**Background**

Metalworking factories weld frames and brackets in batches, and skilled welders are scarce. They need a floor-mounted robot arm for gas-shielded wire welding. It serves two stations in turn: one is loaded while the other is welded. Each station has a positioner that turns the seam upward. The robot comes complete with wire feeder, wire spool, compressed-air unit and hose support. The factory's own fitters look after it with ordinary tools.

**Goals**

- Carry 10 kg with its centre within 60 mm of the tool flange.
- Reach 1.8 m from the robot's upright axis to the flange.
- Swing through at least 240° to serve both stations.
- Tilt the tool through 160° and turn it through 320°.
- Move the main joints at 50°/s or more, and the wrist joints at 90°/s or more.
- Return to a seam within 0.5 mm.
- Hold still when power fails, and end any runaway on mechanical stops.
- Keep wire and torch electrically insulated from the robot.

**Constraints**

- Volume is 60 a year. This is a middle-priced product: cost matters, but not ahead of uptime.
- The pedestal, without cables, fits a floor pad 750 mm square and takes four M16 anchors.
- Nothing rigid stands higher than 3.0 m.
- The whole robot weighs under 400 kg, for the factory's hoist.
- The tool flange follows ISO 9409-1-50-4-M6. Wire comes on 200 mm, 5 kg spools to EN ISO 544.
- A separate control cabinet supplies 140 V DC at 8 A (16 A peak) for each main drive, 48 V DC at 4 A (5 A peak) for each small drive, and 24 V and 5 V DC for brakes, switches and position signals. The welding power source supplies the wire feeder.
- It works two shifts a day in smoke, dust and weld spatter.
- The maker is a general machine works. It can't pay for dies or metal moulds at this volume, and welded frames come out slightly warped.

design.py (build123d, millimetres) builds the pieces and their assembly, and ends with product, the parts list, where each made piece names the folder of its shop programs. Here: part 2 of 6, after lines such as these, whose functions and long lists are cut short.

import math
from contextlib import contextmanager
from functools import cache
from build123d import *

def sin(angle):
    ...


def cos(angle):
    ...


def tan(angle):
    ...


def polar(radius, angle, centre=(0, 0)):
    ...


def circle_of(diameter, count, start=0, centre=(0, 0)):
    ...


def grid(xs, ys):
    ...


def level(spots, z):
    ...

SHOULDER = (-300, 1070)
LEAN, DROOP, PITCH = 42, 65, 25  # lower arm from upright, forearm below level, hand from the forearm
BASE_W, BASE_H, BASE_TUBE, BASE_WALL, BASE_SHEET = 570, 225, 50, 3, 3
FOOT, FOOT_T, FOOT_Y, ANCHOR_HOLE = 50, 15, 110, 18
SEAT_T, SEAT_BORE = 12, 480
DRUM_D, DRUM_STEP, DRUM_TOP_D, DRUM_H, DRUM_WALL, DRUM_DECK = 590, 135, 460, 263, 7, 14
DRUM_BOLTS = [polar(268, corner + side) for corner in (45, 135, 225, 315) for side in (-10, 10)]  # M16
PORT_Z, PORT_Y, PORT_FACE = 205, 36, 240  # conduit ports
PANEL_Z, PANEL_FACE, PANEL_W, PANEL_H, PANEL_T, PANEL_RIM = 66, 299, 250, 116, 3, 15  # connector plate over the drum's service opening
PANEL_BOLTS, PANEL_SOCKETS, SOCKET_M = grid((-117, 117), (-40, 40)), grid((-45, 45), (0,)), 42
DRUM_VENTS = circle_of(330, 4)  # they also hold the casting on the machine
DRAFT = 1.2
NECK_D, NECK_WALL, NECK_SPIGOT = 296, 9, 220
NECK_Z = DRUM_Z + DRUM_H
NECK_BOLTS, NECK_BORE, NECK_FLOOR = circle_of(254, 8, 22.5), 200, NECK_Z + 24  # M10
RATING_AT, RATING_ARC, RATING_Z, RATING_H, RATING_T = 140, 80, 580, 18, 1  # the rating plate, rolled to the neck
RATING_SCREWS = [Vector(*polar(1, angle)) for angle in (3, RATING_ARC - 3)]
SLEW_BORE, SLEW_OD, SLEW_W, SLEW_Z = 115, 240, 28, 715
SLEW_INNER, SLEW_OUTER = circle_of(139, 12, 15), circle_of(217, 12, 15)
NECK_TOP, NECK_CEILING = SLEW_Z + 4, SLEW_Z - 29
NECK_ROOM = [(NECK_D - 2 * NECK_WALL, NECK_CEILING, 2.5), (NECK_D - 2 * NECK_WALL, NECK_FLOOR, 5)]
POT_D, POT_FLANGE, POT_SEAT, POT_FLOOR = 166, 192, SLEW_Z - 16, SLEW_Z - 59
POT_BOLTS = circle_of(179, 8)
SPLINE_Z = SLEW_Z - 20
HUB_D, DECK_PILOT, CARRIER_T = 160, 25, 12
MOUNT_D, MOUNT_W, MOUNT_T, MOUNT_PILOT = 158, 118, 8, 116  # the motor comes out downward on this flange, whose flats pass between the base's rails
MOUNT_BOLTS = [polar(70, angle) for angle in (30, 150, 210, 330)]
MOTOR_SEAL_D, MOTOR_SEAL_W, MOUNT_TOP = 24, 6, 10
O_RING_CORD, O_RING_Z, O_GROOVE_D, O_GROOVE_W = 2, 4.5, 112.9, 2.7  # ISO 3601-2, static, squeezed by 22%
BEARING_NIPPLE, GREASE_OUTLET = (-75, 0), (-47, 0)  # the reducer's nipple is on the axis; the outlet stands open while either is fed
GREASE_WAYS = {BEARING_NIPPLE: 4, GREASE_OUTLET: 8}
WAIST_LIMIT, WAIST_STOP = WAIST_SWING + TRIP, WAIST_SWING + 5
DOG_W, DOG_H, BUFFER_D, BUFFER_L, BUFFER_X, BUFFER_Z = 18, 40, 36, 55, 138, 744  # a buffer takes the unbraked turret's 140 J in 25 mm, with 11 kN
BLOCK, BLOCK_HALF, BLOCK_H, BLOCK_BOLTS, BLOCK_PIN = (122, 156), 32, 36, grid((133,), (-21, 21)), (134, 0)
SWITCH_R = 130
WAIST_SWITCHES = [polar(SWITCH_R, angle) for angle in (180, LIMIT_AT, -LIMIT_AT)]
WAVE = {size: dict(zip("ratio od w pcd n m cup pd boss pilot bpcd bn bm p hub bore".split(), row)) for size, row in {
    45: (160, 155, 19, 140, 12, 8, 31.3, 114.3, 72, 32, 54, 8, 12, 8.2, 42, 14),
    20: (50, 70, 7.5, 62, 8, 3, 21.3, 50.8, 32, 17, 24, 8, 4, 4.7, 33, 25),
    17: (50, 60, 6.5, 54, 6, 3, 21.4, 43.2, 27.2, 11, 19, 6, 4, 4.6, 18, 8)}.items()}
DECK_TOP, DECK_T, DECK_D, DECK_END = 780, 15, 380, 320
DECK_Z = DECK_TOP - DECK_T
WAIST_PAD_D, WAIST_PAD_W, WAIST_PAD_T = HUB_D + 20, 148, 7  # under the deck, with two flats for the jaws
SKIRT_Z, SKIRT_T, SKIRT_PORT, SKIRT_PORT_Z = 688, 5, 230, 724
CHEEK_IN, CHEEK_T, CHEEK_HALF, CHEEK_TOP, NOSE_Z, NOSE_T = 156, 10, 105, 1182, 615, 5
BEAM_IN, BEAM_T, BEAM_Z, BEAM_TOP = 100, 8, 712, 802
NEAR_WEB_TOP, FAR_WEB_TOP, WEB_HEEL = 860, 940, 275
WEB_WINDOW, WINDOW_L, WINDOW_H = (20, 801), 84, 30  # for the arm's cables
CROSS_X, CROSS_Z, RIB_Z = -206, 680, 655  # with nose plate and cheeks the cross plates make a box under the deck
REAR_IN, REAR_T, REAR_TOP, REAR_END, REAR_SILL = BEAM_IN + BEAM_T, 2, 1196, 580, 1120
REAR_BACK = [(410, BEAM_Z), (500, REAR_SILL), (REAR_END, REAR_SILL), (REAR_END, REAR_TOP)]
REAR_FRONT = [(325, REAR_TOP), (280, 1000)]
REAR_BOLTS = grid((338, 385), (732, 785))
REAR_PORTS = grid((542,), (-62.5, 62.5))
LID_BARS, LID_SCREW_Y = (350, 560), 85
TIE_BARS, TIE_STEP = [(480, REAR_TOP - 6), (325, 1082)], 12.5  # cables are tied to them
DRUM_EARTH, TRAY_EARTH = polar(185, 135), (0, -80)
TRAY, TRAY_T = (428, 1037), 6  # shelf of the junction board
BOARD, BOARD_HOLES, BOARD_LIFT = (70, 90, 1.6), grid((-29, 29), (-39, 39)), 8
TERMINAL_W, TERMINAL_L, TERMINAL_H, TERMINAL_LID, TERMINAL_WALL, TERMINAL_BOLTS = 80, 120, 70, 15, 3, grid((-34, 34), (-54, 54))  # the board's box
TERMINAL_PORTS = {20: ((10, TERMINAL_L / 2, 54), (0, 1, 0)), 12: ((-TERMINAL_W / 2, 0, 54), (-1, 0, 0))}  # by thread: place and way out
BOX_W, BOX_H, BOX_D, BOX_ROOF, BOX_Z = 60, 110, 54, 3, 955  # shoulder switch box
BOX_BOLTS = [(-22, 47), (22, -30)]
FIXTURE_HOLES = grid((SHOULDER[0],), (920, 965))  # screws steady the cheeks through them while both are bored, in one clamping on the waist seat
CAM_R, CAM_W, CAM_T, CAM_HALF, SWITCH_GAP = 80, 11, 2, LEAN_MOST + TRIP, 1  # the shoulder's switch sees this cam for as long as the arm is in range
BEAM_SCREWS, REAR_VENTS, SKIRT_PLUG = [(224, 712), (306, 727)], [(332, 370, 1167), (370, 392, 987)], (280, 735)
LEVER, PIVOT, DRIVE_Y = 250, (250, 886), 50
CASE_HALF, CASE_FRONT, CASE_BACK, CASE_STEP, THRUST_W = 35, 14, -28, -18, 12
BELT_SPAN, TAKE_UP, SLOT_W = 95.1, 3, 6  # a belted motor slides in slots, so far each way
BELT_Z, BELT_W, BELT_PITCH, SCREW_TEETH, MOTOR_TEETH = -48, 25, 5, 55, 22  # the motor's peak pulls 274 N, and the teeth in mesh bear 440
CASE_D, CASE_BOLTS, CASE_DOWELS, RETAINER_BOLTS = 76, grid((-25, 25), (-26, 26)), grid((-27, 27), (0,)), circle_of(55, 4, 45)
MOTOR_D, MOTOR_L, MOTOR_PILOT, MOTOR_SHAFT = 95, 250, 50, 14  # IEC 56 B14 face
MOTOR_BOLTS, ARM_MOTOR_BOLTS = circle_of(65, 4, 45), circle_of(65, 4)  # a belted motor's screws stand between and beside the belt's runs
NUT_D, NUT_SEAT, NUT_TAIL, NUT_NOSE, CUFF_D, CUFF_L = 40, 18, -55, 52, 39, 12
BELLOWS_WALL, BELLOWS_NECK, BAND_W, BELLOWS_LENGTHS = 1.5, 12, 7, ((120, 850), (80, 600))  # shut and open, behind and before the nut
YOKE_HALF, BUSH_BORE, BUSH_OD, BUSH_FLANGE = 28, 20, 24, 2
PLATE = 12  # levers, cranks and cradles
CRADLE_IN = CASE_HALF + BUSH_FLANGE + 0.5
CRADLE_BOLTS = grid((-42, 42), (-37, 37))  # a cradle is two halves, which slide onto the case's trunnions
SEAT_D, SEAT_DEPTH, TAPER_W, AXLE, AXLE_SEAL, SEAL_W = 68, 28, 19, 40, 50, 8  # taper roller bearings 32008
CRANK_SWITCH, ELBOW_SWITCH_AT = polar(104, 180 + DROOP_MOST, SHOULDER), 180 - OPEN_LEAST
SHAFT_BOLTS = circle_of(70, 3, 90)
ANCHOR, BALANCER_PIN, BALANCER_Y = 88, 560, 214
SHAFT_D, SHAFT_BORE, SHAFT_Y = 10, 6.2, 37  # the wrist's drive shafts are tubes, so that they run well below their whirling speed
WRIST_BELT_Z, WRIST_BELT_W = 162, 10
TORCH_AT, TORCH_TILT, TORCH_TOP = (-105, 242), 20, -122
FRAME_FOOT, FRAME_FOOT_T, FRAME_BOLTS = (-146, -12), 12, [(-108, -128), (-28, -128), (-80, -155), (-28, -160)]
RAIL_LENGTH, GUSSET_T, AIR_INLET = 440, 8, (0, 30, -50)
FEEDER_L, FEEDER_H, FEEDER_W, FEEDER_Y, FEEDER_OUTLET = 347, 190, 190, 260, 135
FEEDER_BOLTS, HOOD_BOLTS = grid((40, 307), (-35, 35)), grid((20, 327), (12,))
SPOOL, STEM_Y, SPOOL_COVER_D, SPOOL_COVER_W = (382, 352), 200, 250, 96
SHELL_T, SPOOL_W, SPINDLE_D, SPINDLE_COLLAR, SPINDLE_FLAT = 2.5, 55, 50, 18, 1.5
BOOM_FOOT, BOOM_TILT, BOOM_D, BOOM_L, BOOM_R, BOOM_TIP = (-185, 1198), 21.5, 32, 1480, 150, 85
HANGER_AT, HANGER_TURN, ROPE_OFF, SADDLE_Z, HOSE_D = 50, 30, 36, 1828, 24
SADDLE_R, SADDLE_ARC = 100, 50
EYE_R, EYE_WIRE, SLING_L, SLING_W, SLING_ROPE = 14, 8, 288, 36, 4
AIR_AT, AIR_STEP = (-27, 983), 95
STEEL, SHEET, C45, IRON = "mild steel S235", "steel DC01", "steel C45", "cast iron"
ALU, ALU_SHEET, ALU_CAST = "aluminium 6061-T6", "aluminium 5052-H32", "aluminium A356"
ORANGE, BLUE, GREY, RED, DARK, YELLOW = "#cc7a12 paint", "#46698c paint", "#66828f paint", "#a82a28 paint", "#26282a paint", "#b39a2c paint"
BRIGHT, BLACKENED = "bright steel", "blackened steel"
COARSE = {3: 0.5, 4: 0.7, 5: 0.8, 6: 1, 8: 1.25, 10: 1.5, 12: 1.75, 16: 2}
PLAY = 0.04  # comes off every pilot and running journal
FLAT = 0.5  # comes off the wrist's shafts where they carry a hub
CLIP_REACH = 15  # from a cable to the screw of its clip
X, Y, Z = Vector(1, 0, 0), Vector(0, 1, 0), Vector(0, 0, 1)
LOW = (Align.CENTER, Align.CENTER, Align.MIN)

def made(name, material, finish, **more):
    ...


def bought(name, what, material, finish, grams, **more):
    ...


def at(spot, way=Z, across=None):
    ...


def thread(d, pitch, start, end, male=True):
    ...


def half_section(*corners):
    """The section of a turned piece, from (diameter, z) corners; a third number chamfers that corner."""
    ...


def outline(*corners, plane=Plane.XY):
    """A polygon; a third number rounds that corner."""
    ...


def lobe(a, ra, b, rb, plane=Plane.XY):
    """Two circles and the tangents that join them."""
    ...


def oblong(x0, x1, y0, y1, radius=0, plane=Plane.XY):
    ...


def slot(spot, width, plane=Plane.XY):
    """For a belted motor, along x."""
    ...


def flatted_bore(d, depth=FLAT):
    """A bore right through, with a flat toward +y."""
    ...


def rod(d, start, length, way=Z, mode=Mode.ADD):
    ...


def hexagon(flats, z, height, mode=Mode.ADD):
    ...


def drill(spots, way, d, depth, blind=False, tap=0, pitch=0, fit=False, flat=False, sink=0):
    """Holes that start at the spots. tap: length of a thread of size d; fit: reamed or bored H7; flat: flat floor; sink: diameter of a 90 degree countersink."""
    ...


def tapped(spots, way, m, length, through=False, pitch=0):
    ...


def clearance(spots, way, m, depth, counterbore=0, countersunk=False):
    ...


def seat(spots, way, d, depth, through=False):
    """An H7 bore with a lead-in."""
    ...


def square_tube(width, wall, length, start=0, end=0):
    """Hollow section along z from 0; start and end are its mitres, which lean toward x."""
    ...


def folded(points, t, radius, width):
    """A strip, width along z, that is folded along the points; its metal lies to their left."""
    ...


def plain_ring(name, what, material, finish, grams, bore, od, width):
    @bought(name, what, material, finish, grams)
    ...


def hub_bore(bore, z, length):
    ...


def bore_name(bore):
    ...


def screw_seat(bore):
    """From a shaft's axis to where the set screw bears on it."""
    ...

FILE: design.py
def bellows(name, length, tip):
    """The folds with their rear cuff, and the front cuff, which moves with its own seat. It breathes through a neck at the nut's end, on the side that looks down."""
    shut, stretched = BELLOWS_LENGTHS[tip]
    what = f"ball screw bellows 42 x 56, cuffs 39, {shut} to {stretched} long, with guide rings and two gauze breathers, spatter-proof CR on glass cloth"

    @bought(name, what, "rubber", "black rubber", 120)
    def make_bellows():
        folds, first, last = 24, CUFF_L + 2 + BELLOWS_NECK * tip, length - 2 - BELLOWS_NECK * (not tip)
        vent = first - 7.5 if tip else last + 7.5
        inside = [(42 if k % 2 else 53, first + (last - first) * k / (2 * folds)) for k in range(2 * folds + 1)]
        inside = sorted([(CUFF_D, 0), (CUFF_D, CUFF_L), (42, vent - 5.5), (42, vent + 5.5), *inside, (CUFF_D, length)], key=lambda corner: corner[1])
        with BuildPart() as boot:
            revolve(half_section(*inside, *[(d + 2 * BELLOWS_WALL, z) for d, z in inside[::-1]]), Axis.Z)
            for way in (Vector(*polar(1, angle)) for angle in (155, 205)):
                rod(9, way * 21.5 + Z * vent, 3, way)
                rod(6, way * 19 + Z * vent, 7, way, Mode.SUBTRACT)
        return boot.part
    return make_bellows, plain_ring("Tip cuff" if tip else "Nut cuff", what, "rubber", "black rubber", 3, CUFF_D, CUFF_D + 2 * BELLOWS_WALL, CUFF_L)


@bought("Cuff clamp", f"stepless ear clamp 40.8 to 44, band {BAND_W} x 0.6", "stainless steel", BRIGHT, 6)
def make_cuff_clamp():
    bore = CUFF_D + 2 * BELLOWS_WALL - 0.2
    with BuildPart() as clamp:
        Cylinder(bore / 2 + 0.6, BAND_W)
        extrude(oblong(0, bore / 2 + 3.5, -4, 4, 1), BAND_W / 2, both=True)
        extrude(oblong(bore / 2 + 0.8, bore / 2 + 2.9, -3.4, 3.4, 0.4), BAND_W, both=True, mode=Mode.SUBTRACT)
        Hole(bore / 2)
    return clamp.part


PROFILES = {BELT_W: ("AT5", 0.61), WRIST_BELT_W: ("T5", 0.42)}  # by width: the profile, and its cords' height over the pulley


def pulley_radius(teeth, width):
    return teeth * BELT_PITCH / (2 * math.pi) - PROFILES[width][1]


def pulley(teeth, belt, bore, flanged=True):
    """A pulley about the belt's middle, its hub toward +z, with a set screw from +y."""
    r, half, hub = pulley_radius(teeth, belt), belt / 2 + 0.5, bore + 10
    metal, finish, weight = ("steel", BRIGHT, 0.02) if teeth == MOTOR_TEETH else ("aluminium", "aluminium", 0.009)

    @bought(f"Pulley {teeth} teeth bore {bore}", f"timing pulley {PROFILES[belt][0]}, {teeth} teeth, {belt} mm belt, {bore_name(bore)}" + ", without flanges" * (not flanged), metal, finish, round(weight * r * r * (belt + 4)))
    def make_pulley():
        with BuildPart() as wheel:
            Cylinder(r, 2 * half)
            with PolarLocations(r, teeth):
                Box(2.5, 2.6, 2 * half, mode=Mode.SUBTRACT)
            for z in (-half - 0.5, half) if flanged else ():
                rod(2 * r + 5, z, 0.5)
            rod(hub, half, 8)
            hub_bore(bore, -half - 1, belt + 11)
            tapped([(0, hub / 2, half + 4.5)], -Y, 4, hub / 2 - screw_seat(bore), through=True)
        return wheel.part
    return make_pulley


def belt(length, width, teeth_a, teeth_b, span):
    @bought(f"Belt {length}", f"timing belt {PROFILES[width][0]}, {width} wide, endless, {length} long", "rubber", "black rubber", round(0.0024 * length * width), flexible=True)
    def make_belt():
        ra, rb = pulley_radius(teeth_a, width), pulley_radius(teeth_b, width)
        off = math.degrees(math.acos((ra - rb) / span))
        with BuildPart() as band:
            extrude(lobe((0, 0), ra + 1, (span, 0), rb + 1), width / 2, both=True)
            extrude(lobe((0, 0), ra, (span, 0), rb), width / 2, both=True, mode=Mode.SUBTRACT)
            with Locations(*[Pos(polar(s, way * (off - 90), polar(ra, way * off))) * Rot(0, 0, way * off) for way in (1, -1) for s in range(12, int(span) - 11, BELT_PITCH)]):
                Box(1.8, 2.2, width)
        return band.part
    return make_belt


def bevel_gear(name, teeth, mate, bore, hub, back, face, grams, boss=None, phase=0):
    """Module 1; the pitch cone's apex is the origin, the hub ends at z = back, and a set screw comes from +y onto the flat; phase: the angle of the first tooth."""
    cone, reach = math.degrees(math.atan2(teeth, mate)), math.hypot(teeth, mate) / 2

    def on_cone(height, share=1):
        return share * (teeth / 2 + height * cos(cone)), share * (mate / 2 - height * sin(cone))

    @bought(name, f"bevel gear module 1, {teeth} teeth, ratio {max(teeth, mate) // min(teeth, mate)} to 1, {bore_name(bore)}, case-hardened and lapped", "hardened steel", "grey steel", grams)
    def make_bevel_gear():
        toe = 1 - face / reach
        flank = [(-1.4, 0.95), (-0.5, 0.87), (0, 0.73), (0.5, 0.52), (1, 0.27)]
        section = flank + [(height, -half) for height, half in flank[::-1]]
        tooth = Solid.make_loft([Wire.make_polygon([(on_cone(h, share)[0], half * share, on_cone(h, share)[1]) for h, half in section]) for share in (toe + 0.002, 0.998)], ruled=True)
        (r0, z0), (r1, z1), (r2, z2) = on_cone(-1.25, toe), on_cone(-1.25), on_cone(-4 if teeth > mate else -2)
        with BuildPart() as gear:
            revolve(half_section((0, z0), (2 * r0, z0), (2 * r1, z1), (2 * r2, z2), (hub, z2), (hub, back), (0, back)), Axis.Z)
            with PolarLocations(0, teeth, phase):
                add(tooth)
            if boss:
                rod(boss[0], back, boss[1])
            flatted_bore(bore)
            tapped([(0, hub / 2, back - 3.5)], -Y, 4, hub / 2 - screw_seat(bore), through=True)
        return gear.part
    make_bevel_gear.grub = (hub - bore) // 2, (0, hub / 2 - FLAT, back - 3.5)
    return make_bevel_gear


make_bevel_pinion = bevel_gear("Bevel pinion", 20, 60, SHAFT_D, 16, 40, 6, 18, boss=(12.5, 3), phase=9)
make_pitch_bevel_wheel = bevel_gear("Pitch bevel wheel", 60, 20, 25, 35, 22, 6, 110)
make_roll_bevel_wheel = bevel_gear("Roll bevel wheel", 60, 20, 8, 20, 22, 6, 115, phase=PITCH)
make_mitre_gear = bevel_gear("Mitre gear", 20, 20, 8, 16, 19, 4, 14, boss=(10.5, 1), phase=4.5)


# ================================================================ bought electrical fittings
def proximity_switch(d, length, nut_at, kind):
    """The sensing face is at z = 0 and the lead leaves at z = -length; its lock nut begins at nut_at."""
    @bought(f"Switch M{d}x{length}", f"inductive proximity switch M{d} x 1, {length} long, 24 V PNP, {kind}, with lock nut", "brass", "nickel", 2 * d)
    def make_switch():
        with BuildPart() as switch:
            revolve(half_section((0, 0), (d, 0, 0.5), (d, -length, 1), (0, -length)), Axis.Z)
            hexagon(d + 5, nut_at, 4)
        thread(d, 1, -length, 0)
        return switch.part
    return make_switch


make_limit_switch = proximity_switch(8, 25, -15, "normally open, flush, range 2 mm on steel")  # shoulder, crank and elbow: each sees its steel cam within the range, and not the aluminium behind it
make_waist_switch = proximity_switch(12, 50, -4, "normally closed, 4 mm on all metals")  # each sees the dog only at its own place
make_pitch_switch = proximity_switch(8, 35, -32, "normally open, M8 plug, flush, range 2 mm on steel")


def gland(name, m, bore, finish, what=None):
    """Its thread points to -z."""
    @bought(name, what or f"conduit gland M{m} x 1.5, for {bore} mm", "PA6", finish, m)
    def make_gland():
        with BuildPart() as body:
            revolve(half_section((0, -9), (m, -9, 0.6), (m, 0), (m + 2, 0), (m + 2, 20, 1.5), (0, 20)), Axis.Z)
            hexagon(m + 5, 0, 6)
            Hole(bore / 2)
        thread(m, 1.5, -9, 0)
        return body.part
    return make_gland


make_large_gland, make_small_gland = gland("Large gland", 36, 29, "black plastic"), gland("Small gland", 27, 22, "grey plastic")
TERMINAL_GLANDS = {20: gland("Bundle gland", 20, 9.2, "grey plastic", "cable gland M20 x 1.5, IP68, with a sealing insert for four cables"),
                   12: gland("Lead gland", 12, 3.5, "grey plastic", "cable gland M12 x 1.5, IP68, for 3 to 6 mm")}


def ring_nut(name, material, finish, m, height, grams):
    @bought(name, f"thin lock nut M{m} x 1.5, {material}", material, finish, grams)
    def make_ring_nut():
        with BuildPart() as body:
            hexagon(m + 6, 0, height)
            Hole(m / 2)
        thread(m, 1.5, 0, height, male=False)
        return body.part
    return make_ring_nut


make_gland_nut, make_socket_nut = ring_nut("Gland nut", "brass", "nickel", 36, 5, 20), ring_nut("Socket nut", "brass", "nickel", SOCKET_M, 5, 25)
SOCKET_TAIL = 45


def base_socket(name, poles):
    """It is crimped on its harness, and comes through the plate from behind."""
    @bought(name, f"round jam-nut receptacle, {poles}, crimp contacts, keyed, M{SOCKET_M} x 1.5, with screen clamp and cable grip", "aluminium", "nickel", 130)
    def make_base_socket():
        with BuildPart() as body:
            revolve(half_section((0, -SOCKET_TAIL), (30, -SOCKET_TAIL, 1), (30, -30), (38, -24), (38, 0), (SOCKET_M, 0), (SOCKET_M, 24, 0.6), (SOCKET_M - 4, 24), (SOCKET_M - 4, 8), (0, 8)), Axis.Z)
            hexagon(SOCKET_M + 8, -4, 4)
        thread(SOCKET_M, 1.5, 24, 1)
        return body.part
    return make_base_socket


make_power_socket, make_signal_socket = base_socket("Power socket", "31 poles 13 A 250 V"), base_socket("Signal socket", "100 poles 3 A")


@bought("Arm socket", "round bulkhead socket, 37 poles 7 A, crimp contacts, keyed, M25 x 1.5", "brass", "nickel", 45)
def make_arm_socket():
    with BuildPart() as body:
        revolve(half_section((0, -10), (25, -10, 0.6), (25, 12, 0.6), (21, 12), (21, 5), (0, 5)), Axis.Z)
        hexagon(30, 0, 4)
    thread(25, 1.5, -10, 0)
    thread(25, 1.5, 12, 4)
    return body.part


@bought("Skirt plug", "blanking plug M20 x 1.5", "brass", "nickel", 18)
def make_skirt_plug():  # the waist's switches are gauged through its hole
    with BuildPart() as plug:
        rod(20, -5, 5)
        hexagon(23, 0, 3)
    thread(20, 1.5, -5, 0)
    return plug.part


@bought("Arm plug", "round plug, 37 poles 7 A, keyed, angled, with coupling nut M25 x 1.5 and conduit end", "zinc", GREY, 110)
def make_arm_plug():
    with BuildPart() as plug:
        rod(32, 4, 36)
        fillet(plug.edges().sort_by(Axis.Z)[-1], 8)
        rod(26, (0, 0, 22), 30, X)
        rod(25, 4, 8, mode=Mode.SUBTRACT)
    thread(25, 1.5, 4, 12, male=False)
    return plug.part


@bought("Board post", "hexagon standoff M3 x 8, male and female, stud 8", "brass", "brass", 1.5)
def make_board_post():
    with BuildPart() as post:
        hexagon(5.5, 0, BOARD_LIFT)
        rod(3, -8, 8)
        tapped([(0, 0, BOARD_LIFT)], -Z, 3, 5)
    thread(3, COARSE[3], -8, 0)
    return post.part


TERMINAL_BOX = f"terminal box {TERMINAL_L} x {TERMINAL_W} x {TERMINAL_H + TERMINAL_LID}, IP66"


def terminal_shell(height, room_from):
    x, y, wall = TERMINAL_W / 2, TERMINAL_L / 2, TERMINAL_WALL
    with BuildSketch(Plane.XY.offset(room_from), mode=Mode.PRIVATE) as room:
        Rectangle(2 * (x - wall), 2 * (y - wall))
        with Locations(*TERMINAL_BOLTS):
            Circle(5.5, mode=Mode.SUBTRACT)
    extrude(oblong(-x, x, -y, y, 5), height)
    extrude(room.sketch, height - wall, mode=Mode.SUBTRACT)


@bought("Terminal box", TERMINAL_BOX + ", supplied drilled", "PC", "grey plastic", 125)
def make_terminal_box():
    with BuildPart() as box:
        terminal_shell(TERMINAL_H, TERMINAL_WALL)
        tapped(level(TERMINAL_BOLTS, TERMINAL_H), -Z, 4, 12)
        clearance(level(BOARD_HOLES, 0), Z, 3, TERMINAL_WALL)
        for m, (spot, way) in TERMINAL_PORTS.items():
            drill([spot], -Vector(way), m + 0.2, TERMINAL_WALL)
    return box.part


@bought("Terminal lid", "clear lid with gasket, for " + TERMINAL_BOX, "PC", "clear plastic", 50)
def make_terminal_lid():  # the board's lamps are read through it
    with BuildPart() as lid:
        terminal_shell(TERMINAL_LID, 0)
        clearance(level(TERMINAL_BOLTS, TERMINAL_LID), -Z, 4, TERMINAL_LID)
    return lid.part


def web_window(inset=0, plane=Plane.XY):
    (x, z), half, r = WEB_WINDOW, (WINDOW_L - WINDOW_H) / 2, WINDOW_H / 2 - inset
    return lobe((x - half, z), r, (x + half, z), r, plane)


@bought("Window liner", f"oval rubber cable liner {WINDOW_L} x {WINDOW_H} x {BEAM_T}, 2 thick", "rubber", "black rubber", 4)
def make_window_liner():
    with BuildPart() as liner:
        extrude(web_window(), BEAM_T)
        extrude(web_window(2), BEAM_T, mode=Mode.SUBTRACT)
    return liner.part


@bought("Earth stud", "earth stud M6, with collar, toothed washers and nut", "brass", "brass", 8)
def make_earth_stud():
    with BuildPart() as stud:
        rod(6, -6, 19)
        hexagon(10, 0, 4)
        hexagon(10, 6, 5)
    thread(6, COARSE[6], -6, 0)
    return stud.part


def cable_clip(d):
    """The cable runs along x at height clip_height(d); the screw stands at y = -CLIP_REACH."""
    @bought(f"Cable clip {d}", f"P-clip {d} mm, band 12 wide, nylon, M4", "PA6", "black plastic", 3)
    def make_cable_clip():
        with BuildPart() as clip:
            rod(d + 2.8, (-6, 0, clip_height(d)), 12, X)
            extrude(oblong(-6, 6, -CLIP_REACH - 6, 0), 3)
            rod(d, (-6, 0, clip_height(d)), 12, X, Mode.SUBTRACT)
            clearance([(0, -CLIP_REACH, 3)], -Z, 4, 3)
        return clip.part
    return make_cable_clip


def clip_height(d):
    return d / 2 + 1.5


# ================================================================ bought welding gear
FEEDER = "wire feeder 42 V 100 W, four rolls, with gas and blow-out valves and central torch socket"


@bought("Feeder chassis", FEEDER, "steel", DARK, 6400)
def make_feeder_chassis():
    half = FEEDER_W / 2
    with BuildPart() as chassis:
        extrude(oblong(0, FEEDER_L, 0, FEEDER_H - 1.5), half - 1.5, both=True)
        for x in (-4, FEEDER_L):  # end frames
            extrude(oblong(0, FEEDER_H, -half, half, 5, Plane.YZ.offset(x)), 4)
        extrude(oblong(14, FEEDER_H - 14, 14 - half, half - 14, 4, Plane.YZ.offset(FEEDER_L + 1)), 3, mode=Mode.SUBTRACT)
        rod(46, (0, FEEDER_OUTLET, 0), 34, -X)  # torch socket
        rod(22, (0, 55, 40), 20, -X)  # speed knob
        rod(12, AIR_INLET, 16, -X)  # air that blows the torch clean
        rod(16, (FEEDER_L, FEEDER_OUTLET, 0), 16, X)  # wire inlet
        rod(28, (FEEDER_L, 32, 50), 16, X)  # supply inlet
        tapped([(x, 0, z) for x, z in FEEDER_BOLTS], Y, 6, 12)
        for way in (1, -1):
            tapped(level(HOOD_BOLTS, way * (half - 1.5)), Z * -way, 4, 11)
    return chassis.part


@bought("Feeder hood", FEEDER, "steel", RED, 1200)
def make_feeder_hood():
    half = FEEDER_W / 2
    with BuildPart() as hood:
        extrude(outline((0, -half), (FEEDER_H, -half, 4), (FEEDER_H, half, 4), (0, half), plane=Plane.YZ), FEEDER_L)
        extrude(oblong(0, FEEDER_L, 0, FEEDER_H - 1.5), half - 1.5, both=True, mode=Mode.SUBTRACT)
        rod(6, (20, FEEDER_H + 2, 0), FEEDER_L - 40, X)  # hinge
        extrude(oblong(165, 185, FEEDER_H - 1, FEEDER_H + 12, 3), 14, both=True)  # catch
        clearance(level(HOOD_BOLTS, half), -Z, 4, FEEDER_W)
    return hood.part


@bought("Wire spool", "welding wire 1.0 mm on spool D200, 5 kg", "steel", "copper", 5300)
def make_wire_spool():
    with BuildPart() as spool:  # EN ISO 544 S200
        revolve(half_section((50.5, 0), (200, 0), (200, 4), (180, 4), (180, SPOOL_W - 4), (200, SPOOL_W - 4), (200, SPOOL_W), (50.5, SPOOL_W)), Axis.Z)
    return spool.part


def spool_shell(name, bore):
    @bought(name, f"{name.lower()} for D200 wire spools, 250 across", "PP", "#b02c2c plastic", 170)
    def make_spool_shell():
        r, h = SPOOL_COVER_D / 2, SPOOL_COVER_W / 2
        with BuildPart() as shell:
            face = [(bore / 2, 0), (40, 0, 15), (60, 5, 30), (82, 0, 25)]  # dished round the hub
            revolve(outline(*face, (r, 8, 22), (r, h), (r - SHELL_T, h), (r - SHELL_T, 10.2, 20), *[(x, z + SHELL_T, *rest) for x, z, *rest in face[::-1]], plane=Plane.XZ), Axis.Z)
            rod(12, (*polar(r - 10, 250), h), 20, Vector(*polar(1, 250)), Mode.SUBTRACT)  # the wire's way out
            rod(12, (*polar(r - 10, 290), h), 20, Vector(*polar(1, 290)), Mode.SUBTRACT)
        return shell.part
    return make_spool_shell


@bought("Spool knob", "knurled knob 66 across with M12 stud", "PA6", "#a9ad9f plastic", 70)
def make_spool_knob():
    with BuildPart() as knob:
        revolve(half_section((0, -18), (12, -18, 1), (12, 0), (66, 0), (66, 16, 3), (0, 16)), Axis.Z)
        with PolarLocations(34.5, 18):
            Hole(2.5)
    thread(12, COARSE[12], -18, 0)
    return knob.part


@bought("Torch", "machine welding torch 300 A, straight, with M20 x 1.5 neck, contact tip and gas nozzle", "brass", DARK, 950)
def make_torch():
    with BuildPart() as torch:
        revolve(half_section((0, TORCH_TOP), (28, TORCH_TOP), (42, TORCH_TOP + 18), (42, -45), (30, -10), (30, 0), (20, 0), (20, 18), (15, 20), (15, 62), (19.5, 64), (19.5, 140), (15, 166), (12, 166),
                             (12, 145), (6, 145), (5, 168), (0, 168)), Axis.Z)
        extrude(oblong(15, 30, -9, 9, 3, Plane.XY.offset(-95)), 50)  # gas and water union
    thread(20, 1.5, 2, 18)
    return torch.part


@bought("Torch nut", "thin brass nut M20 x 1.5", "brass", "brass", 22)
def make_torch_nut():
    with BuildPart() as body:
        hexagon(27, 0, 8)
        Hole(10)
    thread(20, 1.5, 0, 8, male=False)
    return body.part


def eye(z):
    with Locations(at((0, 0, z), X)):
        Torus(EYE_R, EYE_WIRE / 2)


@bought("Eye bolt", "forged eye bolt M8 x 45, 140 kg", "zinc steel", "zinc steel", 65)
def make_eye_bolt():
    with BuildPart() as bolt:
        revolve(half_section((0, -6), (3, -6), (20, -2.7), (20, 0), (8, 0), (8, 45, 0.8), (0, 45)), Axis.Z)
        eye(-EYE_R - 5)
    thread(8, COARSE[8], 45, 20)
    return bolt.part


@bought("Hanger loop", "endless wire rope loop, 4 mm, 290 long", "zinc steel", "grey steel", 40)
def make_hanger_loop():
    with BuildPart() as sling:
        with BuildSketch(Plane.XZ, mode=Mode.PRIVATE) as line:
            SlotOverall(SLING_L, SLING_W, rotation=90)
        with BuildSketch():
            with Locations((SLING_W / 2, 0)):
                Circle(SLING_ROPE / 2)
        sweep(path=line.sketch.wire())
    return sling.part


RETRACTOR = "spring retractor 0.5 to 1.5 kg, rope 1.6 m, with swivel eye"
REEL_Z, ROPE_EXIT = -80, (*polar(ROPE_OFF, 180 - HANGER_TURN), -135)


@bought("Retractor", RETRACTOR, "aluminium", YELLOW, 1100)
def make_retractor():
    with BuildPart() as case:
        with Locations(at((0, 0, REEL_Z), X)):
            add(revolve(half_section((0, -26), (104, -26), (136, -6), (136, 14), (96, 36), (0, 36)), Axis.Z, mode=Mode.PRIVATE))
        eye(0)
        rod(16, ROPE_EXIT, 40)
    return case.part


@bought("Retractor knob", RETRACTOR, "PA6", "black plastic", 40)
def make_retractor_knob():
    with BuildPart() as knob:
        rod(20, (-26, 0, REEL_Z), 24, -X)
        rod(56, (-50, 0, REEL_Z), 28, -X)
        fillet(knob.edges().filter_by(GeomType.CIRCLE).group_by(SortBy.RADIUS)[-1], 9)
    return knob.part


HOSE_HANGER = "hose hanger for 24 mm, with saddle, swivel and rope buffer"


@bought("Hose hanger", HOSE_HANGER, "PA6", "black plastic", 90)
def make_hose_hanger():
    with BuildPart() as hanger:
        rod(HOSE_D + 9, (-15, 0, 0), 30, X)
        revolve(half_section((0, 14), (14, 14), (14, 40), (7, 46), (7, 100), (24, 112), (26, 140, 6), (0, 140)), Axis.Z)
        rod(HOSE_D, (-15, 0, 0), 30, X, Mode.SUBTRACT)
    return hanger.part


@bought("Hose saddle", HOSE_HANGER, "PA6", "#4c5f72 plastic", 25)
def make_hose_saddle():  # keeps the hose from kinking on the torch's side
    with BuildPart() as saddle:
        with BuildSketch(Plane.YZ.offset(-15)):
            Circle(HOSE_D / 2 + 4.5)
            Circle(HOSE_D / 2 + 1.5, mode=Mode.SUBTRACT)
            Rectangle(2 * HOSE_D, HOSE_D, align=(Align.CENTER, Align.MIN), mode=Mode.SUBTRACT)
        revolve(axis=Axis((-15, 0, -SADDLE_R), -Y), revolution_arc=SADDLE_ARC)
    return saddle.part


AIR_UNIT = "air service unit G1/4: filter, regulator with gauge, lubricator"
AIR_OUT = 32  # its axis from its back


@bought("Air unit body", AIR_UNIT, "zinc", "#7f9ca6 paint", 1150)
def make_air_unit_body():
    with BuildPart() as unit:
        for x in (-AIR_STEP, 0, AIR_STEP):
            extrude(oblong(x - 31, x + 31, -24, 24, 6), 2 * AIR_OUT)
        rod(26, (-AIR_STEP - 40, 0, AIR_OUT), 2 * AIR_STEP + 92, X)
        rod(34, (0, -24, AIR_OUT), 22, -Y)  # the regulator's bonnet, spindle and knob
        rod(14, (0, -46, AIR_OUT), 50, -Y)
        rod(40, (0, -96, AIR_OUT), 38, -Y)
        tapped([(-AIR_STEP + 40 + 55, 0, 0), (AIR_STEP - 18, 0, 0)], Z, 6, 12)
    return unit.part


@bought("Air unit bowl", AIR_UNIT, "PC", "#5c1420 plastic", 70)
def make_air_unit_bowl():
    with BuildPart() as bowl:
        revolve(outline((0, 0), (22, 0), (20, 102, 14), (5, 102), (5, 112), (0, 112), plane=Plane.XZ), Axis.Z)
    return bowl.part


@bought("Gauge case", AIR_UNIT, "steel", DARK, 70)
def make_gauge_case():
    with BuildPart() as case:
        revolve(half_section((0, 0), (62, 0, 3), (62, 24, 1), (53, 24), (53, 20), (0, 20)), Axis.Z)
        rod(5, 20, 3)
        extrude(lobe((0, 0), 2, polar(21, 40), 0.5, Plane.XY.offset(22.4)), 0.6)  # hand
    return case.part


@bought("Gauge dial", AIR_UNIT, "aluminium", "white paint", 6)
def make_gauge_dial():
    with BuildPart() as dial:
        revolve(half_section((5, 20), (53, 20), (53, 22), (5, 22)), Axis.Z)
        with Locations((0, 0, 22)), PolarLocations(22, 11, -45, 297):
            Box(5, 0.8, 0.6, mode=Mode.SUBTRACT)
    return dial.part


@bought("Boom cap", "ribbed tube plug 32 x 2, PE", "HDPE", "black plastic", 5)
def make_boom_cap():
    with BuildPart() as plug:
        revolve(half_section((0, 0), (22, 0), (22, -14), (28.06, -14, 1), (28.06, 0), (BOOM_D, 0), (BOOM_D, 4, 1.5), (0, 4)), Axis.Z)
    return plug.part


# ================================================================ base frame
RAIL_L, TIE_L = BASE_W - 2 * BASE_SHEET, BASE_W - 2 * BASE_TUBE
STRUT_L = (RAIL_L - 3 * BASE_TUBE) / 2


@made("Base rail", STEEL, BLUE)
def make_base_rail():
    with BuildPart() as rail:
        square_tube(BASE_TUBE, BASE_WALL, RAIL_L)
        drill([(BASE_TUBE / 2, 0, RAIL_L / 2)], -X, 8, BASE_WALL)  # vent
    return rail.part


@made("Base tie", STEEL, BLUE)
def make_base_tie():
    with BuildPart() as tie:
        square_tube(BASE_TUBE, BASE_WALL, TIE_L)
        drill([(BASE_TUBE / 2, 0, TIE_L / 2)], -X, 8, BASE_WALL)  # vent
    return tie.part


@made("Base strut", STEEL, BLUE)
def make_base_strut():
    with BuildPart() as strut:
        square_tube(BASE_TUBE, BASE_WALL, STRUT_L)
        drill([(BASE_TUBE / 2, 0, STRUT_L / 2)], -X, 8, BASE_WALL)  # vent
    return strut.part


@made("Base side", STEEL, BLUE)
def make_base_side():
    with BuildPart() as plate:
        extrude(oblong(-BASE_W / 2, BASE_W / 2, 0, BASE_H, 2), BASE_SHEET)
    return plate.part


@made("Base web", STEEL, BLUE)
def make_base_web():
    with BuildPart() as plate:
        extrude(oblong(6 - BASE_W / 2, BASE_W / 2 - 6, BASE_TUBE, BASE_H - BASE_TUBE), NOSE_T)
    return plate.part


@made("Base foot", STEEL, BLUE)
def make_base_foot():
    with BuildPart() as foot:
        extrude(outline((0, -FOOT / 2), (FOOT, -FOOT / 2, 8), (FOOT, FOOT / 2, 8), (0, FOOT / 2)), FOOT_T)
        drill([(FOOT / 2 + 3, 0, FOOT_T)], -Z, ANCHOR_HOLE, FOOT_T)  # for an M16 anchor
    return foot.part


@made("Seat ring", STEEL, "#4a3c34 paint")
def make_seat_ring():
    with BuildPart() as ring:
        rod(BASE_W, 0, SEAT_T)
        Hole(SEAT_BORE / 2)
        clearance(level(DRUM_BOLTS, SEAT_T), -Z, 16, SEAT_T)
    return ring.part


# ================================================================ pedestal and waist
def drum_ports():
    """The two conduit ports, each with z pointing out."""
    return [at((PORT_FACE - (PORT_Z - DRUM_STEP) * tan(DRAFT), y, PORT_Z), Vector(cos(DRAFT), 0, sin(DRAFT)), Y) for y in (-PORT_Y, PORT_Y)]


def panel_seat():
    return at((PANEL_FACE - PANEL_Z * tan(DRAFT), 0, PANEL_Z), Vector(cos(DRAFT), 0, sin(DRAFT)), Y)


def panel_outline(inset=0, plane=Plane.XY):
    return oblong(inset - PANEL_W / 2, PANEL_W / 2 - inset, inset - PANEL_H / 2, PANEL_H / 2 - inset, 8, plane)


def drum_casting(stock=0, hollow=True):
    r, top_r, roof, lean = DRUM_D / 2, DRUM_TOP_D / 2, DRUM_H - 3, tan(DRAFT)
    step_r, pad_r = top_r + (roof - DRUM_STEP) * lean, NECK_D / 2 + 2
    with BuildPart(mode=Mode.PRIVATE) as drum:
        revolve(outline((0, -stock), (r + stock * lean, -stock), (r - DRUM_STEP * lean, DRUM_STEP, 8), (step_r, DRUM_STEP + 8, 6), (top_r, roof, 10), (pad_r + 3, roof),
                        (pad_r - stock, DRUM_H + stock), (0, DRUM_H + stock), plane=Plane.XZ), Axis.Z)
        extrude(oblong(190, PORT_FACE, -68, 68, 8, Plane.XY.offset(DRUM_STEP)), 108, taper=DRAFT)  # pad for the conduits
        extrude(oblong(230, PANEL_FACE + stock * lean, -PANEL_W / 2 - 6, PANEL_W / 2 + 6, 6, Plane.XY.offset(-stock)), DRUM_STEP - 5 + stock, taper=DRAFT)  # pad for the connector plate
        if hollow:
            add(drum_room(stock), mode=Mode.SUBTRACT)
    return drum.part


def drum_room(stock=0):
    r, top_r, roof, lean = DRUM_D / 2 - DRUM_WALL, DRUM_TOP_D / 2 - DRUM_WALL, DRUM_H - DRUM_DECK + 3, tan(DRAFT)
    pad_r = NECK_D / 2 + 2
    with BuildPart(mode=Mode.PRIVATE) as room:
        revolve(outline((0, -stock), (r + stock * lean, -stock), (r - (DRUM_STEP - DRUM_WALL) * lean, DRUM_STEP - DRUM_WALL, 5), (top_r + (roof - DRUM_STEP) * lean, DRUM_STEP + 1, 10),
                        (top_r, roof, 6), (pad_r + 3, roof), (pad_r, roof - 3), (0, roof - 3), plane=Plane.XZ), Axis.Z)
        for x, y in DRUM_BOLTS:  # bolt bosses
            extrude(lobe((x, y), 18.5, (1.12 * x, 1.12 * y), 20, Plane.XY.offset(DRUM_STEP)), -DRUM_STEP - stock, taper=DRAFT, mode=Mode.SUBTRACT)
        extrude(panel_outline(PANEL_RIM, Plane(panel_seat())), -45)  # service opening
    return room.part


@made("Drum", IRON, GREY)
def make_drum():
    ports, panel = drum_ports(), panel_seat()
    with BuildPart() as drum:
        add(drum_casting())
        seat([(0, 0, DRUM_H)], -Z, NECK_SPIGOT, DRUM_DECK, through=True)
        clearance(level(NECK_BOLTS, DRUM_H), -Z, 10, DRUM_DECK)
        clearance(level(DRUM_VENTS, DRUM_H - 3), -Z, 6, DRUM_DECK - 6)
        tapped(level(DRUM_BOLTS, 0), Z, 16, 28)
        tapped([(*DRUM_EARTH, DRUM_H - 3)], -Z, 6, DRUM_DECK - 6, through=True)
        tapped([port.position for port in ports], [-port.z_axis.direction for port in ports], 36, 20, through=True, pitch=1.5)
        tapped([(panel * Pos(spot)).position for spot in PANEL_BOLTS], -panel.z_axis.direction, 6, 12)
    return drum.part


@made("Connector plate", SHEET, GREY)
def make_connector_plate():
    with BuildPart() as plate:
        extrude(panel_outline(), PANEL_T)
        drill(level(PANEL_SOCKETS, 0), Z, SOCKET_M + 0.5, PANEL_T)
        clearance(level(PANEL_BOLTS, 0), Z, 6, PANEL_T)
    return plate.part

@made("Neck", IRON, "#587c9a paint")
def make_neck():
    with BuildPart() as neck:
        revolve(half_section((NECK_BORE, NECK_Z - 6, 1), (NECK_SPIGOT - 2 * PLAY, NECK_Z - 6, 1), (NECK_SPIGOT - 2 * PLAY, NECK_Z), (NECK_D, NECK_Z, 1), (NECK_D, NECK_TOP, 1), (SLEW_OD, NECK_TOP, 0.5), (SLEW_OD, SLEW_Z),
                             (POT_FLANGE + 2, SLEW_Z, 0.5), (POT_FLANGE + 2, POT_SEAT), (POT_D, POT_SEAT, 1), (POT_D, NECK_CEILING), *NECK_ROOM, (NECK_BORE, NECK_FLOOR)), Axis.Z)
        tapped(level(NECK_BOLTS, NECK_Z), Z, 10, 24, through=True)
        tapped(level(SLEW_OUTER, SLEW_Z), -Z, 8, 18)
        tapped(level(POT_BOLTS, POT_SEAT), -Z, 6, POT_SEAT - NECK_CEILING, through=True)
        tapped(level(BLOCK_BOLTS, NECK_TOP), -Z, 10, 20)
        drill([(*BLOCK_PIN, NECK_TOP)], -Z, 12, 22, blind=True, fit=True)
        tapped(level(WAIST_SWITCHES, NECK_TOP), -Z, 12, NECK_TOP - NECK_CEILING, through=True, pitch=1)
        ways = [way.rotate(Axis.Z, RATING_AT - RATING_ARC / 2) for way in RATING_SCREWS]
        tapped([way * (NECK_D / 2) + Z * RATING_Z for way in ways], [-way for way in ways], 4, NECK_WALL, through=True)
    return neck.part


@made("Rating plate", ALU_SHEET, DARK)
def make_rating_plate():
    with BuildPart() as plate:
        revolve(oblong(NECK_D / 2, NECK_D / 2 + RATING_T, 0, RATING_H, plane=Plane.XZ), Axis.Z, RATING_ARC)
        clearance([way * (NECK_D / 2 + RATING_T) + Z * (RATING_H / 2) for way in RATING_SCREWS], [-way for way in RATING_SCREWS], 4, RATING_T)
    return plate.part


def stop_block_outline():
    return oblong(*BLOCK, -BLOCK_HALF, BLOCK_HALF, 2)


@made("Stop block", STEEL, BLACKENED)
def make_stop_block():
    with BuildPart() as block:
        extrude(stop_block_outline(), BLOCK_H)
        clearance(level(BLOCK_BOLTS, BLOCK_H), -Z, 10, BLOCK_H, counterbore=13)
        seat([(*BLOCK_PIN, 0)], Z, 12, 20)  # shuts the pin in
        drill([(*BLOCK_PIN, BLOCK_H)], -Z, 5, BLOCK_H - 20)  # lets the air out
    return block.part


@made("Reducer pot", ALU, "aluminium")
def make_reducer_pot():
    s, top = WAVE[45], POT_SEAT + 8
    ledge = SPLINE_Z - s["w"]
    with BuildPart() as pot:
        revolve(half_section((MOUNT_PILOT, POT_FLOOR, 1), (POT_D - PLAY, POT_FLOOR, 1), (POT_D - PLAY, POT_SEAT), (POT_FLANGE, POT_SEAT, 0.5), (POT_FLANGE, top, 0.5), (s["od"], top, 1), (s["od"], ledge),
                             (MOUNT_PILOT, ledge, 0.5)), Axis.Z)
        tapped(level(circle_of(s["pcd"], s["n"], 15), ledge), -Z, 8, ledge - POT_FLOOR, through=True)
        tapped(level(MOUNT_BOLTS, POT_FLOOR), Z, 6, ledge - POT_FLOOR, through=True)
        clearance(level(POT_BOLTS, top), -Z, 6, 8)
    return pot.part


@made("Motor mount", ALU, "aluminium")
def make_motor_mount():  # the floor of the reducer's grease room: it has a lip seal on the shaft and an O-ring in the pot
    pilot, seal, low, high = MOUNT_PILOT - PLAY, MOUNT_TOP - MOTOR_SEAL_W, O_RING_Z - O_GROOVE_W / 2, O_RING_Z + O_GROOVE_W / 2
    with BuildPart() as mount:
        revolve(half_section((MOTOR_D + 2, -MOUNT_T, 0.5), (MOUNT_D, -MOUNT_T, 0.5), (MOUNT_D, 0, 0.5), (pilot, 0), (pilot, low), (O_GROOVE_D, low), (O_GROOVE_D, high), (pilot, high), (pilot, MOUNT_TOP, 1),
                             (MOTOR_SEAL_D, MOUNT_TOP, 0.5), (MOTOR_SEAL_D, seal), (20, seal), (20, 3), (MOTOR_PILOT, 3), (MOTOR_PILOT, 0, 0.5), (MOTOR_D + 2, 0)), Axis.Z)
        Box(2 * MOUNT_D, MOUNT_W, MOUNT_D, mode=Mode.INTERSECT)
        clearance(level(MOTOR_BOLTS, MOUNT_TOP), -Z, 5, MOUNT_TOP)
        clearance(level(MOUNT_BOLTS, 0), -Z, 6, MOUNT_T)
    return mount.part


HUB_TOP, HUB_SPIGOT = DECK_Z - WAIST_PAD_T, DECK_Z + 8


@made("Waist hub", C45, BRIGHT)
def make_waist_hub():
    s = WAVE[45]
    low, face, relief = SPLINE_Z + s["cup"], SLEW_Z + SLEW_W, 2 * math.hypot(*BEARING_NIPPLE)
    with BuildPart() as hub:
        revolve(half_section((0, low - 6), (s["pilot"] - PLAY, low - 6, 0.5), (s["pilot"] - PLAY, low), (s["boss"], low, 0.5), (s["boss"], low + 4), (SLEW_BORE - PLAY, low + 4, 1), (SLEW_BORE - PLAY, face),
                             (relief, face), (relief, face + 1.5), (HUB_D, face + 1.5, 0.5), (HUB_D, HUB_TOP, 1.5), (DECK_PILOT - PLAY, HUB_TOP), (DECK_PILOT - PLAY, HUB_SPIGOT, 1), (0, HUB_SPIGOT)), Axis.Z)
        drill(level(circle_of(s["bpcd"], s["bn"]), low), Z, s["bm"], 26, blind=True, tap=23)
        clearance(level(SLEW_INNER, HUB_TOP), -Z, 8, HUB_TOP - face)
        drill([(0, 0, HUB_SPIGOT)], -Z, 6, HUB_SPIGOT - low + 7, blind=True, tap=8)  # grease way into the cup
        drill([(*BEARING_NIPPLE, HUB_TOP)], -Z, GREASE_WAYS[BEARING_NIPPLE], HUB_TOP - face)  # grease way to the rollers
        drill([(*GREASE_OUTLET, HUB_TOP)], -Z, GREASE_WAYS[GREASE_OUTLET], HUB_TOP - low - 4)
    return hub.part


@made("Seal carrier", ALU, "aluminium")
def make_seal_carrier():
    with BuildPart() as ring:
        revolve(half_section((180, 0), (SLEW_OD - 4, 0, 0.5), (SLEW_OD - 4, CARRIER_T, 0.5), (185, CARRIER_T, 0.8), (185, 2), (180, 2)), Axis.Z)
        clearance(level(SLEW_OUTER, CARRIER_T), -Z, 8, CARRIER_T)
    return ring.part


# ================================================================ turret
NOSE_X, NOSE_BACK = SHOULDER[0] - CHEEK_HALF, SHOULDER[0] + CHEEK_HALF
DECK_CLIPS = [(-60, 135), (120, -DRIVE_Y), (120, DRIVE_Y)]
LEAD_D, LEAD_CLIPS = 3.5, [(polar(174, 265), 355), (polar(174, 310), 40), ((260, -52), 0)]  # under the deck


def on_skirt(y):
    return math.sqrt((DECK_D / 2) ** 2 - y ** 2)


@made("Deck", STEEL, ORANGE)
def make_deck():
    with BuildPart() as deck:
        rod(DECK_D, 0, DECK_T)
        extrude(oblong(0, DECK_END, -BEAM_IN, BEAM_IN), DECK_T)
        extrude(outline((NOSE_X, -CHEEK_IN), (NOSE_BACK, -CHEEK_IN), (-130, -125), (-130, 125), (NOSE_BACK, CHEEK_IN), (NOSE_X, CHEEK_IN)), DECK_T)
        extrude(oblong(NOSE_X - 20, NOSE_BACK - 15, -88, 88, 15), DECK_T, mode=Mode.SUBTRACT)  # the bellows dip into this gap
        drill([(0, 0, DECK_T)], -Z, DECK_PILOT + 5, DECK_T)
        clearance(level(SLEW_INNER, 0), Z, 8, DECK_T)
        tapped([(*BEARING_NIPPLE, DECK_T)], -Z, 6, DECK_T, through=True)
        tapped([(*GREASE_OUTLET, DECK_T)], -Z, 10, DECK_T, through=True, pitch=1)
        tapped([(PIVOT[0] + x, side + y, DECK_T) for side in (-DRIVE_Y, DRIVE_Y) for x, y in CRADLE_BOLTS], -Z, 8, DECK_T, through=True)
        tapped(level(FRAME_BOLTS, DECK_T), -Z, 10, DECK_T, through=True)
        tapped([(x, y - CLIP_REACH, DECK_T) for x, y in DECK_CLIPS], -Z, 4, DECK_T, through=True)
        tapped([(*polar(CLIP_REACH, angle + 90, spot), DECK_T) for spot, angle in LEAD_CLIPS], -Z, 4, DECK_T, through=True)
    return deck.part


@made("Waist pad", STEEL, ORANGE)
def make_waist_pad():  # the turret's datum, faced and bored after welding
    with BuildPart() as pad:
        rod(WAIST_PAD_D, 0, WAIST_PAD_T)
        Box(2 * WAIST_PAD_D, WAIST_PAD_W, WAIST_PAD_D, mode=Mode.INTERSECT)
        seat([(0, 0, 0)], Z, DECK_PILOT, WAIST_PAD_T, through=True)
        clearance(level(SLEW_INNER, 0), Z, 8, WAIST_PAD_T)
        for spot, d in GREASE_WAYS.items():
            drill([(*spot, 0)], Z, d, WAIST_PAD_T)
    return pad.part


@made("Skirt", STEEL, ORANGE)
def make_skirt():
    port = Vector(*polar(1, SKIRT_PORT))
    with BuildPart() as skirt:
        rod(DECK_D, 0, DECK_Z - SKIRT_Z)
        Hole(DECK_D / 2 - SKIRT_T)
        tapped([port * (DECK_D / 2) + Z * (SKIRT_PORT_Z - SKIRT_Z)], -port, 27, SKIRT_T, through=True, pitch=1.5)
        drill([(*polar(DECK_D / 2, -15), SKIRT_PORT_Z - SKIRT_Z)], -Vector(*polar(1, -15)), 20, SKIRT_T)  # way for the switch lead
        tapped([(*polar(DECK_D / 2, SKIRT_PLUG[0]), SKIRT_PLUG[1] - SKIRT_Z)], -Vector(*polar(1, SKIRT_PLUG[0])), 20, SKIRT_T, through=True, pitch=1.5)
    return skirt.part


def cheek_plate():
    x, z = SHOULDER
    extrude(outline((NOSE_X, NOSE_Z, 5), (x + 60, NOSE_Z, 10), (NOSE_BACK, NOSE_Z + 35, 10), (NOSE_BACK, z + 40, 10), (x + 30, CHEEK_TOP, 10), (x - 22, CHEEK_TOP, 10), (NOSE_X, z + 10, 10)), CHEEK_T)
    clearance(level(FIXTURE_HOLES, CHEEK_T), -Z, 6, CHEEK_T)


@made("Near cheek", STEEL, ORANGE)
def make_near_cheek():
    x, z = SHOULDER
    with BuildPart() as cheek:
        cheek_plate()
        seat([(x, z, CHEEK_T)], -Z, AXLE_SEAL, CHEEK_T, through=True)
        tapped([(x + a, z + b, CHEEK_T) for a, b in SHAFT_BOLTS], -Z, 6, CHEEK_T, through=True)
        tapped([(x + a, BOX_Z + b, CHEEK_T) for a, b in BOX_BOLTS], -Z, 5, CHEEK_T, through=True)
        tapped([(x, z - CAM_R, CHEEK_T)], -Z, 8, CHEEK_T, through=True, pitch=1)
    return cheek.part


@made("Far cheek", STEEL, ORANGE)
def make_far_cheek():
    with BuildPart() as cheek:
        cheek_plate()
        seat([(*SHOULDER, 0)], Z, AXLE, CHEEK_T, through=True)
        drill([(SHOULDER[0], SHOULDER[1] + ANCHOR, CHEEK_T)], -Z, 20, CHEEK_T)
    return cheek.part


@made("Nose plate", STEEL, ORANGE)
def make_nose_plate():
    with BuildPart() as plate:
        extrude(oblong(-CHEEK_IN, CHEEK_IN, NOSE_Z + 6, DECK_Z), NOSE_T)
    return plate.part


@made("Nose rib", STEEL, ORANGE)
def make_nose_rib():  # under the deck in line with a web; the cross plate is halved into it
    front, back = NOSE_X + 6 + NOSE_T, -on_skirt(BEAM_IN)
    with BuildPart() as rib:
        extrude(outline((front, RIB_Z), (CROSS_X, CROSS_Z), (CROSS_X + NOSE_T, CROSS_Z), (back, SKIRT_Z), (back, DECK_Z), (front, DECK_Z)), BEAM_T)
        extrude(oblong(CROSS_X, CROSS_X + NOSE_T + 0.3, RIB_Z, (CROSS_Z + DECK_Z) / 2), BEAM_T, mode=Mode.SUBTRACT)
    return rib.part


@made("Cross plate", STEEL, ORANGE)
def make_cross_plate():
    with BuildPart() as plate:
        extrude(oblong(-CHEEK_IN, CHEEK_IN, CROSS_Z, DECK_Z), NOSE_T)
        for way in (1, -1):
            extrude(oblong(way * (BEAM_IN - 0.2), way * (REAR_IN + 0.2), (CROSS_Z + DECK_Z) / 2, DECK_TOP), NOSE_T, mode=Mode.SUBTRACT)
    return plate.part


def beam_plate(*top):
    front, nose = on_skirt(BEAM_IN), NOSE_X + 6
    extrude(outline((front, 644), (front + 18, 644), (248, BEAM_Z, 10), (400, BEAM_Z, 4), (400, BEAM_TOP, 4), (WEB_HEEL, BEAM_TOP, 20), *top, (nose, NEAR_WEB_TOP, 30), (nose, DECK_TOP), (front, DECK_TOP)), BEAM_T)
    extrude(web_window(), BEAM_T, mode=Mode.SUBTRACT)
    tapped(level(REAR_BOLTS + BEAM_SCREWS, BEAM_T), -Z, 6, BEAM_T, through=True)


@made("Near beam plate", STEEL, ORANGE)
def make_near_beam_plate():
    with BuildPart() as plate:
        beam_plate((235, NEAR_WEB_TOP, 30))
    return plate.part


@made("Far beam plate", STEEL, ORANGE)
def make_far_beam_plate():
    with BuildPart() as plate:
        beam_plate((200, FAR_WEB_TOP, 30), (NOSE_BACK, FAR_WEB_TOP, 30), (SHOULDER[0] + 10, NEAR_WEB_TOP, 30))
    return plate.part


def on_dog(x, way):
    """A point of the face that carries a buffer; x is its place along the stop block when they meet."""
    spot = Vector(x, BLOCK_HALF + BUFFER_L).rotate(Axis.Z, WAIST_STOP - 180)
    return spot.X, -way * spot.Y


def dog_seats():
    return [at((*on_dog(BUFFER_X, way), BUFFER_Z - DECK_Z + DOG_H), Vector(*polar(1, way * (270 - WAIST_STOP)))) for way in (-1, 1)]


def stop_dog_outline():
    """A wedge for the two buffers, and a nose that works the waist's switches."""
    root, tip = Vector(on_dog(BUFFER_X, 1)), on_dog(BUFFER_X + BUFFER_D / 2, 1)
    half = [(SWITCH_R - 6, DOG_W / 2, 2), (root.X - (root.Y - DOG_W / 2) / tan(180 - WAIST_STOP), DOG_W / 2, 11), tip, (180, tip[1] - 5)]
    return outline(*half, *[(x, -y, *rest) for x, y, *rest in half[::-1]])


@made("Stop dog", STEEL, ORANGE)
def make_stop_dog():
    with BuildPart() as dog:
        extrude(stop_dog_outline(), DOG_H)
        tapped([place.position for place in dog_seats()], [-place.z_axis.direction for place in dog_seats()], 8, 12)
    return dog.part


@made("Switch post", STEEL, ORANGE)
def make_switch_post():
    x, z = CRANK_SWITCH
    with BuildPart() as post:
        extrude(outline((x - 25, DECK_TOP), (x + 25, DECK_TOP), (x + 10, z + 10, 8), (x - 10, z + 10, 8)), NOSE_T)
        tapped([(x, z, NOSE_T)], -Z, 8, NOSE_T, through=True, pitch=1)
    return post.part


@made("Rear side", SHEET, ORANGE)
def make_rear_side():
    with BuildPart() as side:
        extrude(outline((DECK_END + 2, BEAM_Z), *REAR_BACK, *REAR_FRONT, (REAR_FRONT[1][0], BEAM_TOP + 3), (DECK_END + 2, BEAM_TOP + 3, 2)), REAR_T)
        clearance(level(REAR_BOLTS, REAR_T), -Z, 6, REAR_T)
        for x0, x1, z in REAR_VENTS:
            extrude(lobe((x0, z), 4, (x1, z), 4), REAR_T, mode=Mode.SUBTRACT)
    return side.part


@made("Rear wall", SHEET, ORANGE)
def make_rear_wall():
    with BuildPart() as wall:
        folded(REAR_BACK, REAR_T, REAR_T, 2 * REAR_IN)
        drill([(x, REAR_SILL, z) for x, z in REAR_PORTS], Y, 36.5, REAR_T)
    return wall.part


@made("Lid bar", STEEL, ORANGE)
def make_lid_bar():
    with BuildPart() as bar:
        extrude(oblong(-10, 10, -REAR_IN, REAR_IN), NOSE_T)
        tapped([(0, y, NOSE_T) for y in (-LID_SCREW_Y, LID_SCREW_Y)], -Z, 5, NOSE_T, through=True)
    return bar.part


@made("Tie bar", STEEL, ORANGE)
def make_tie_bar():
    with BuildPart() as bar:
        extrude(oblong(-10, 10, -REAR_IN, REAR_IN), BASE_SHEET)
        with GridLocations(0, TIE_STEP, 1, 16):
            Box(10, 5, 3 * BASE_SHEET, mode=Mode.SUBTRACT)
    return bar.part


@made("Board tray", STEEL, ORANGE)
def make_board_tray():
    with BuildPart() as tray:
        extrude(oblong(-40, 40, -REAR_IN, REAR_IN), TRAY_T)
        tapped(level(BOARD_HOLES, TRAY_T), -Z, 3, TRAY_T, through=True)
        tapped([(*TRAY_EARTH, TRAY_T)], -Z, 6, TRAY_T, through=True)
    return tray.part


@made("Rear lid", SHEET, ORANGE)
def make_rear_lid():
    top, foot = Vector(REAR_FRONT[0]) - X, Vector(REAR_FRONT[1]) - X
    with BuildPart() as lid:
        folded([tuple(top + (foot - top).normalized() * 70)[:2], tuple(top)[:2], (REAR_END, REAR_TOP)], REAR_T, REAR_T, 2 * (REAR_IN + REAR_T))
        clearance([(x, REAR_TOP, z) for x, z in grid(LID_BARS, (-LID_SCREW_Y, LID_SCREW_Y))], Y, 5, REAR_T)
    return lid.part


@made("Junction board", "FR4", "green")
def make_junction_board():
    with BuildPart() as board:
        Box(*BOARD, align=LOW)
        drill(level(BOARD_HOLES, 0), Z, 3.2, BOARD[2])
    return board.part


@made("Switch box", ALU, YELLOW)
def make_switch_box():
    with BuildPart() as box:
        extrude(switch_box_outline(), BOX_D)
        extrude(switch_room(), BOX_D - BOX_ROOF, mode=Mode.SUBTRACT)
        clearance(level(BOX_BOLTS, BOX_D), -Z, 5, BOX_D, counterbore=12)
        tapped([(0, -BOX_H / 2, 30)], Y, 27, 11, through=True, pitch=1.5)
    return box.part


def switch_box_outline():
    return oblong(-BOX_W / 2, BOX_W / 2, -BOX_H / 2, BOX_H / 2, 6)


def switch_room():
    return oblong(-16, 16, 8 - BOX_H / 2, BOX_H / 2 - 4, 9)


# ================================================================ screw drives
@made("Cradle foot", STEEL, ORANGE)
def make_cradle_foot():
    with BuildPart() as foot:
        extrude(oblong(-55, 55, 0.5, CRADLE_IN + PLATE, 4), PLATE)
        clearance([(x, y, PLATE) for x, y in CRADLE_BOLTS if y > 0], -Z, 8, PLATE)
    return foot.part


@made("Cradle cheek", STEEL, ORANGE)
def make_cradle_cheek():
    foot = DECK_TOP + PLATE - PIVOT[1]
    with BuildPart() as cheek:
        extrude(outline((-30, foot), (20, foot), (20, 22, 16), (-22, 22, 16)), PLATE)
        seat([(0, 0, PLATE)], -Z, BUSH_OD, PLATE, through=True)
    return cheek.part


def pilot_slot(spot, z=0):
    return slot(spot, MOTOR_PILOT + 0.5, Plane.XY.offset(z))


def trunnion_block(d, half, end):
    """A drum with a journal for a flanged bush at each end."""
    journal = BUSH_BORE - PLAY
    revolve(half_section((0, -end), (journal, -end, 1), (journal, -half), (d, -half, 1), (d, half, 1), (journal, half), (journal, end, 1), (0, end)), Axis.Z)


@made("Drive case", C45, BLACKENED)
def make_drive_case():  # in one piece with its trunnions, which lie along z; the screw lies along x
    def on_face(spots, x):
        return [(x, y, z) for y, z in spots]

    with BuildPart() as case:
        trunnion_block(CASE_D, CASE_HALF, CRADLE_IN + PLATE - 0.5)
        extrude(oblong(CASE_STEP, CASE_FRONT, -CASE_D, CASE_D), CASE_D, both=True, mode=Mode.INTERSECT)
        drill([(CASE_FRONT, 0, 0)], -X, 36, CASE_FRONT - CASE_STEP)
        seat([(CASE_FRONT, 0, 0)], -X, 42, CASE_FRONT + THRUST_W)
        tapped(on_face(RETAINER_BOLTS, CASE_FRONT), -X, 5, 13)
        tapped(on_face(CASE_BOLTS, CASE_STEP), X, 6, 12)
        drill(on_face(CASE_DOWELS, CASE_STEP), X, 5, 7, blind=True, fit=True)
    return case.part


DRIVE_PLATE_T, PILOT_DEPTH = CASE_STEP - CASE_BACK, 3
CASE_SLOTS = [(BELT_SPAN + x, y) for x, y in ARM_MOTOR_BOLTS]
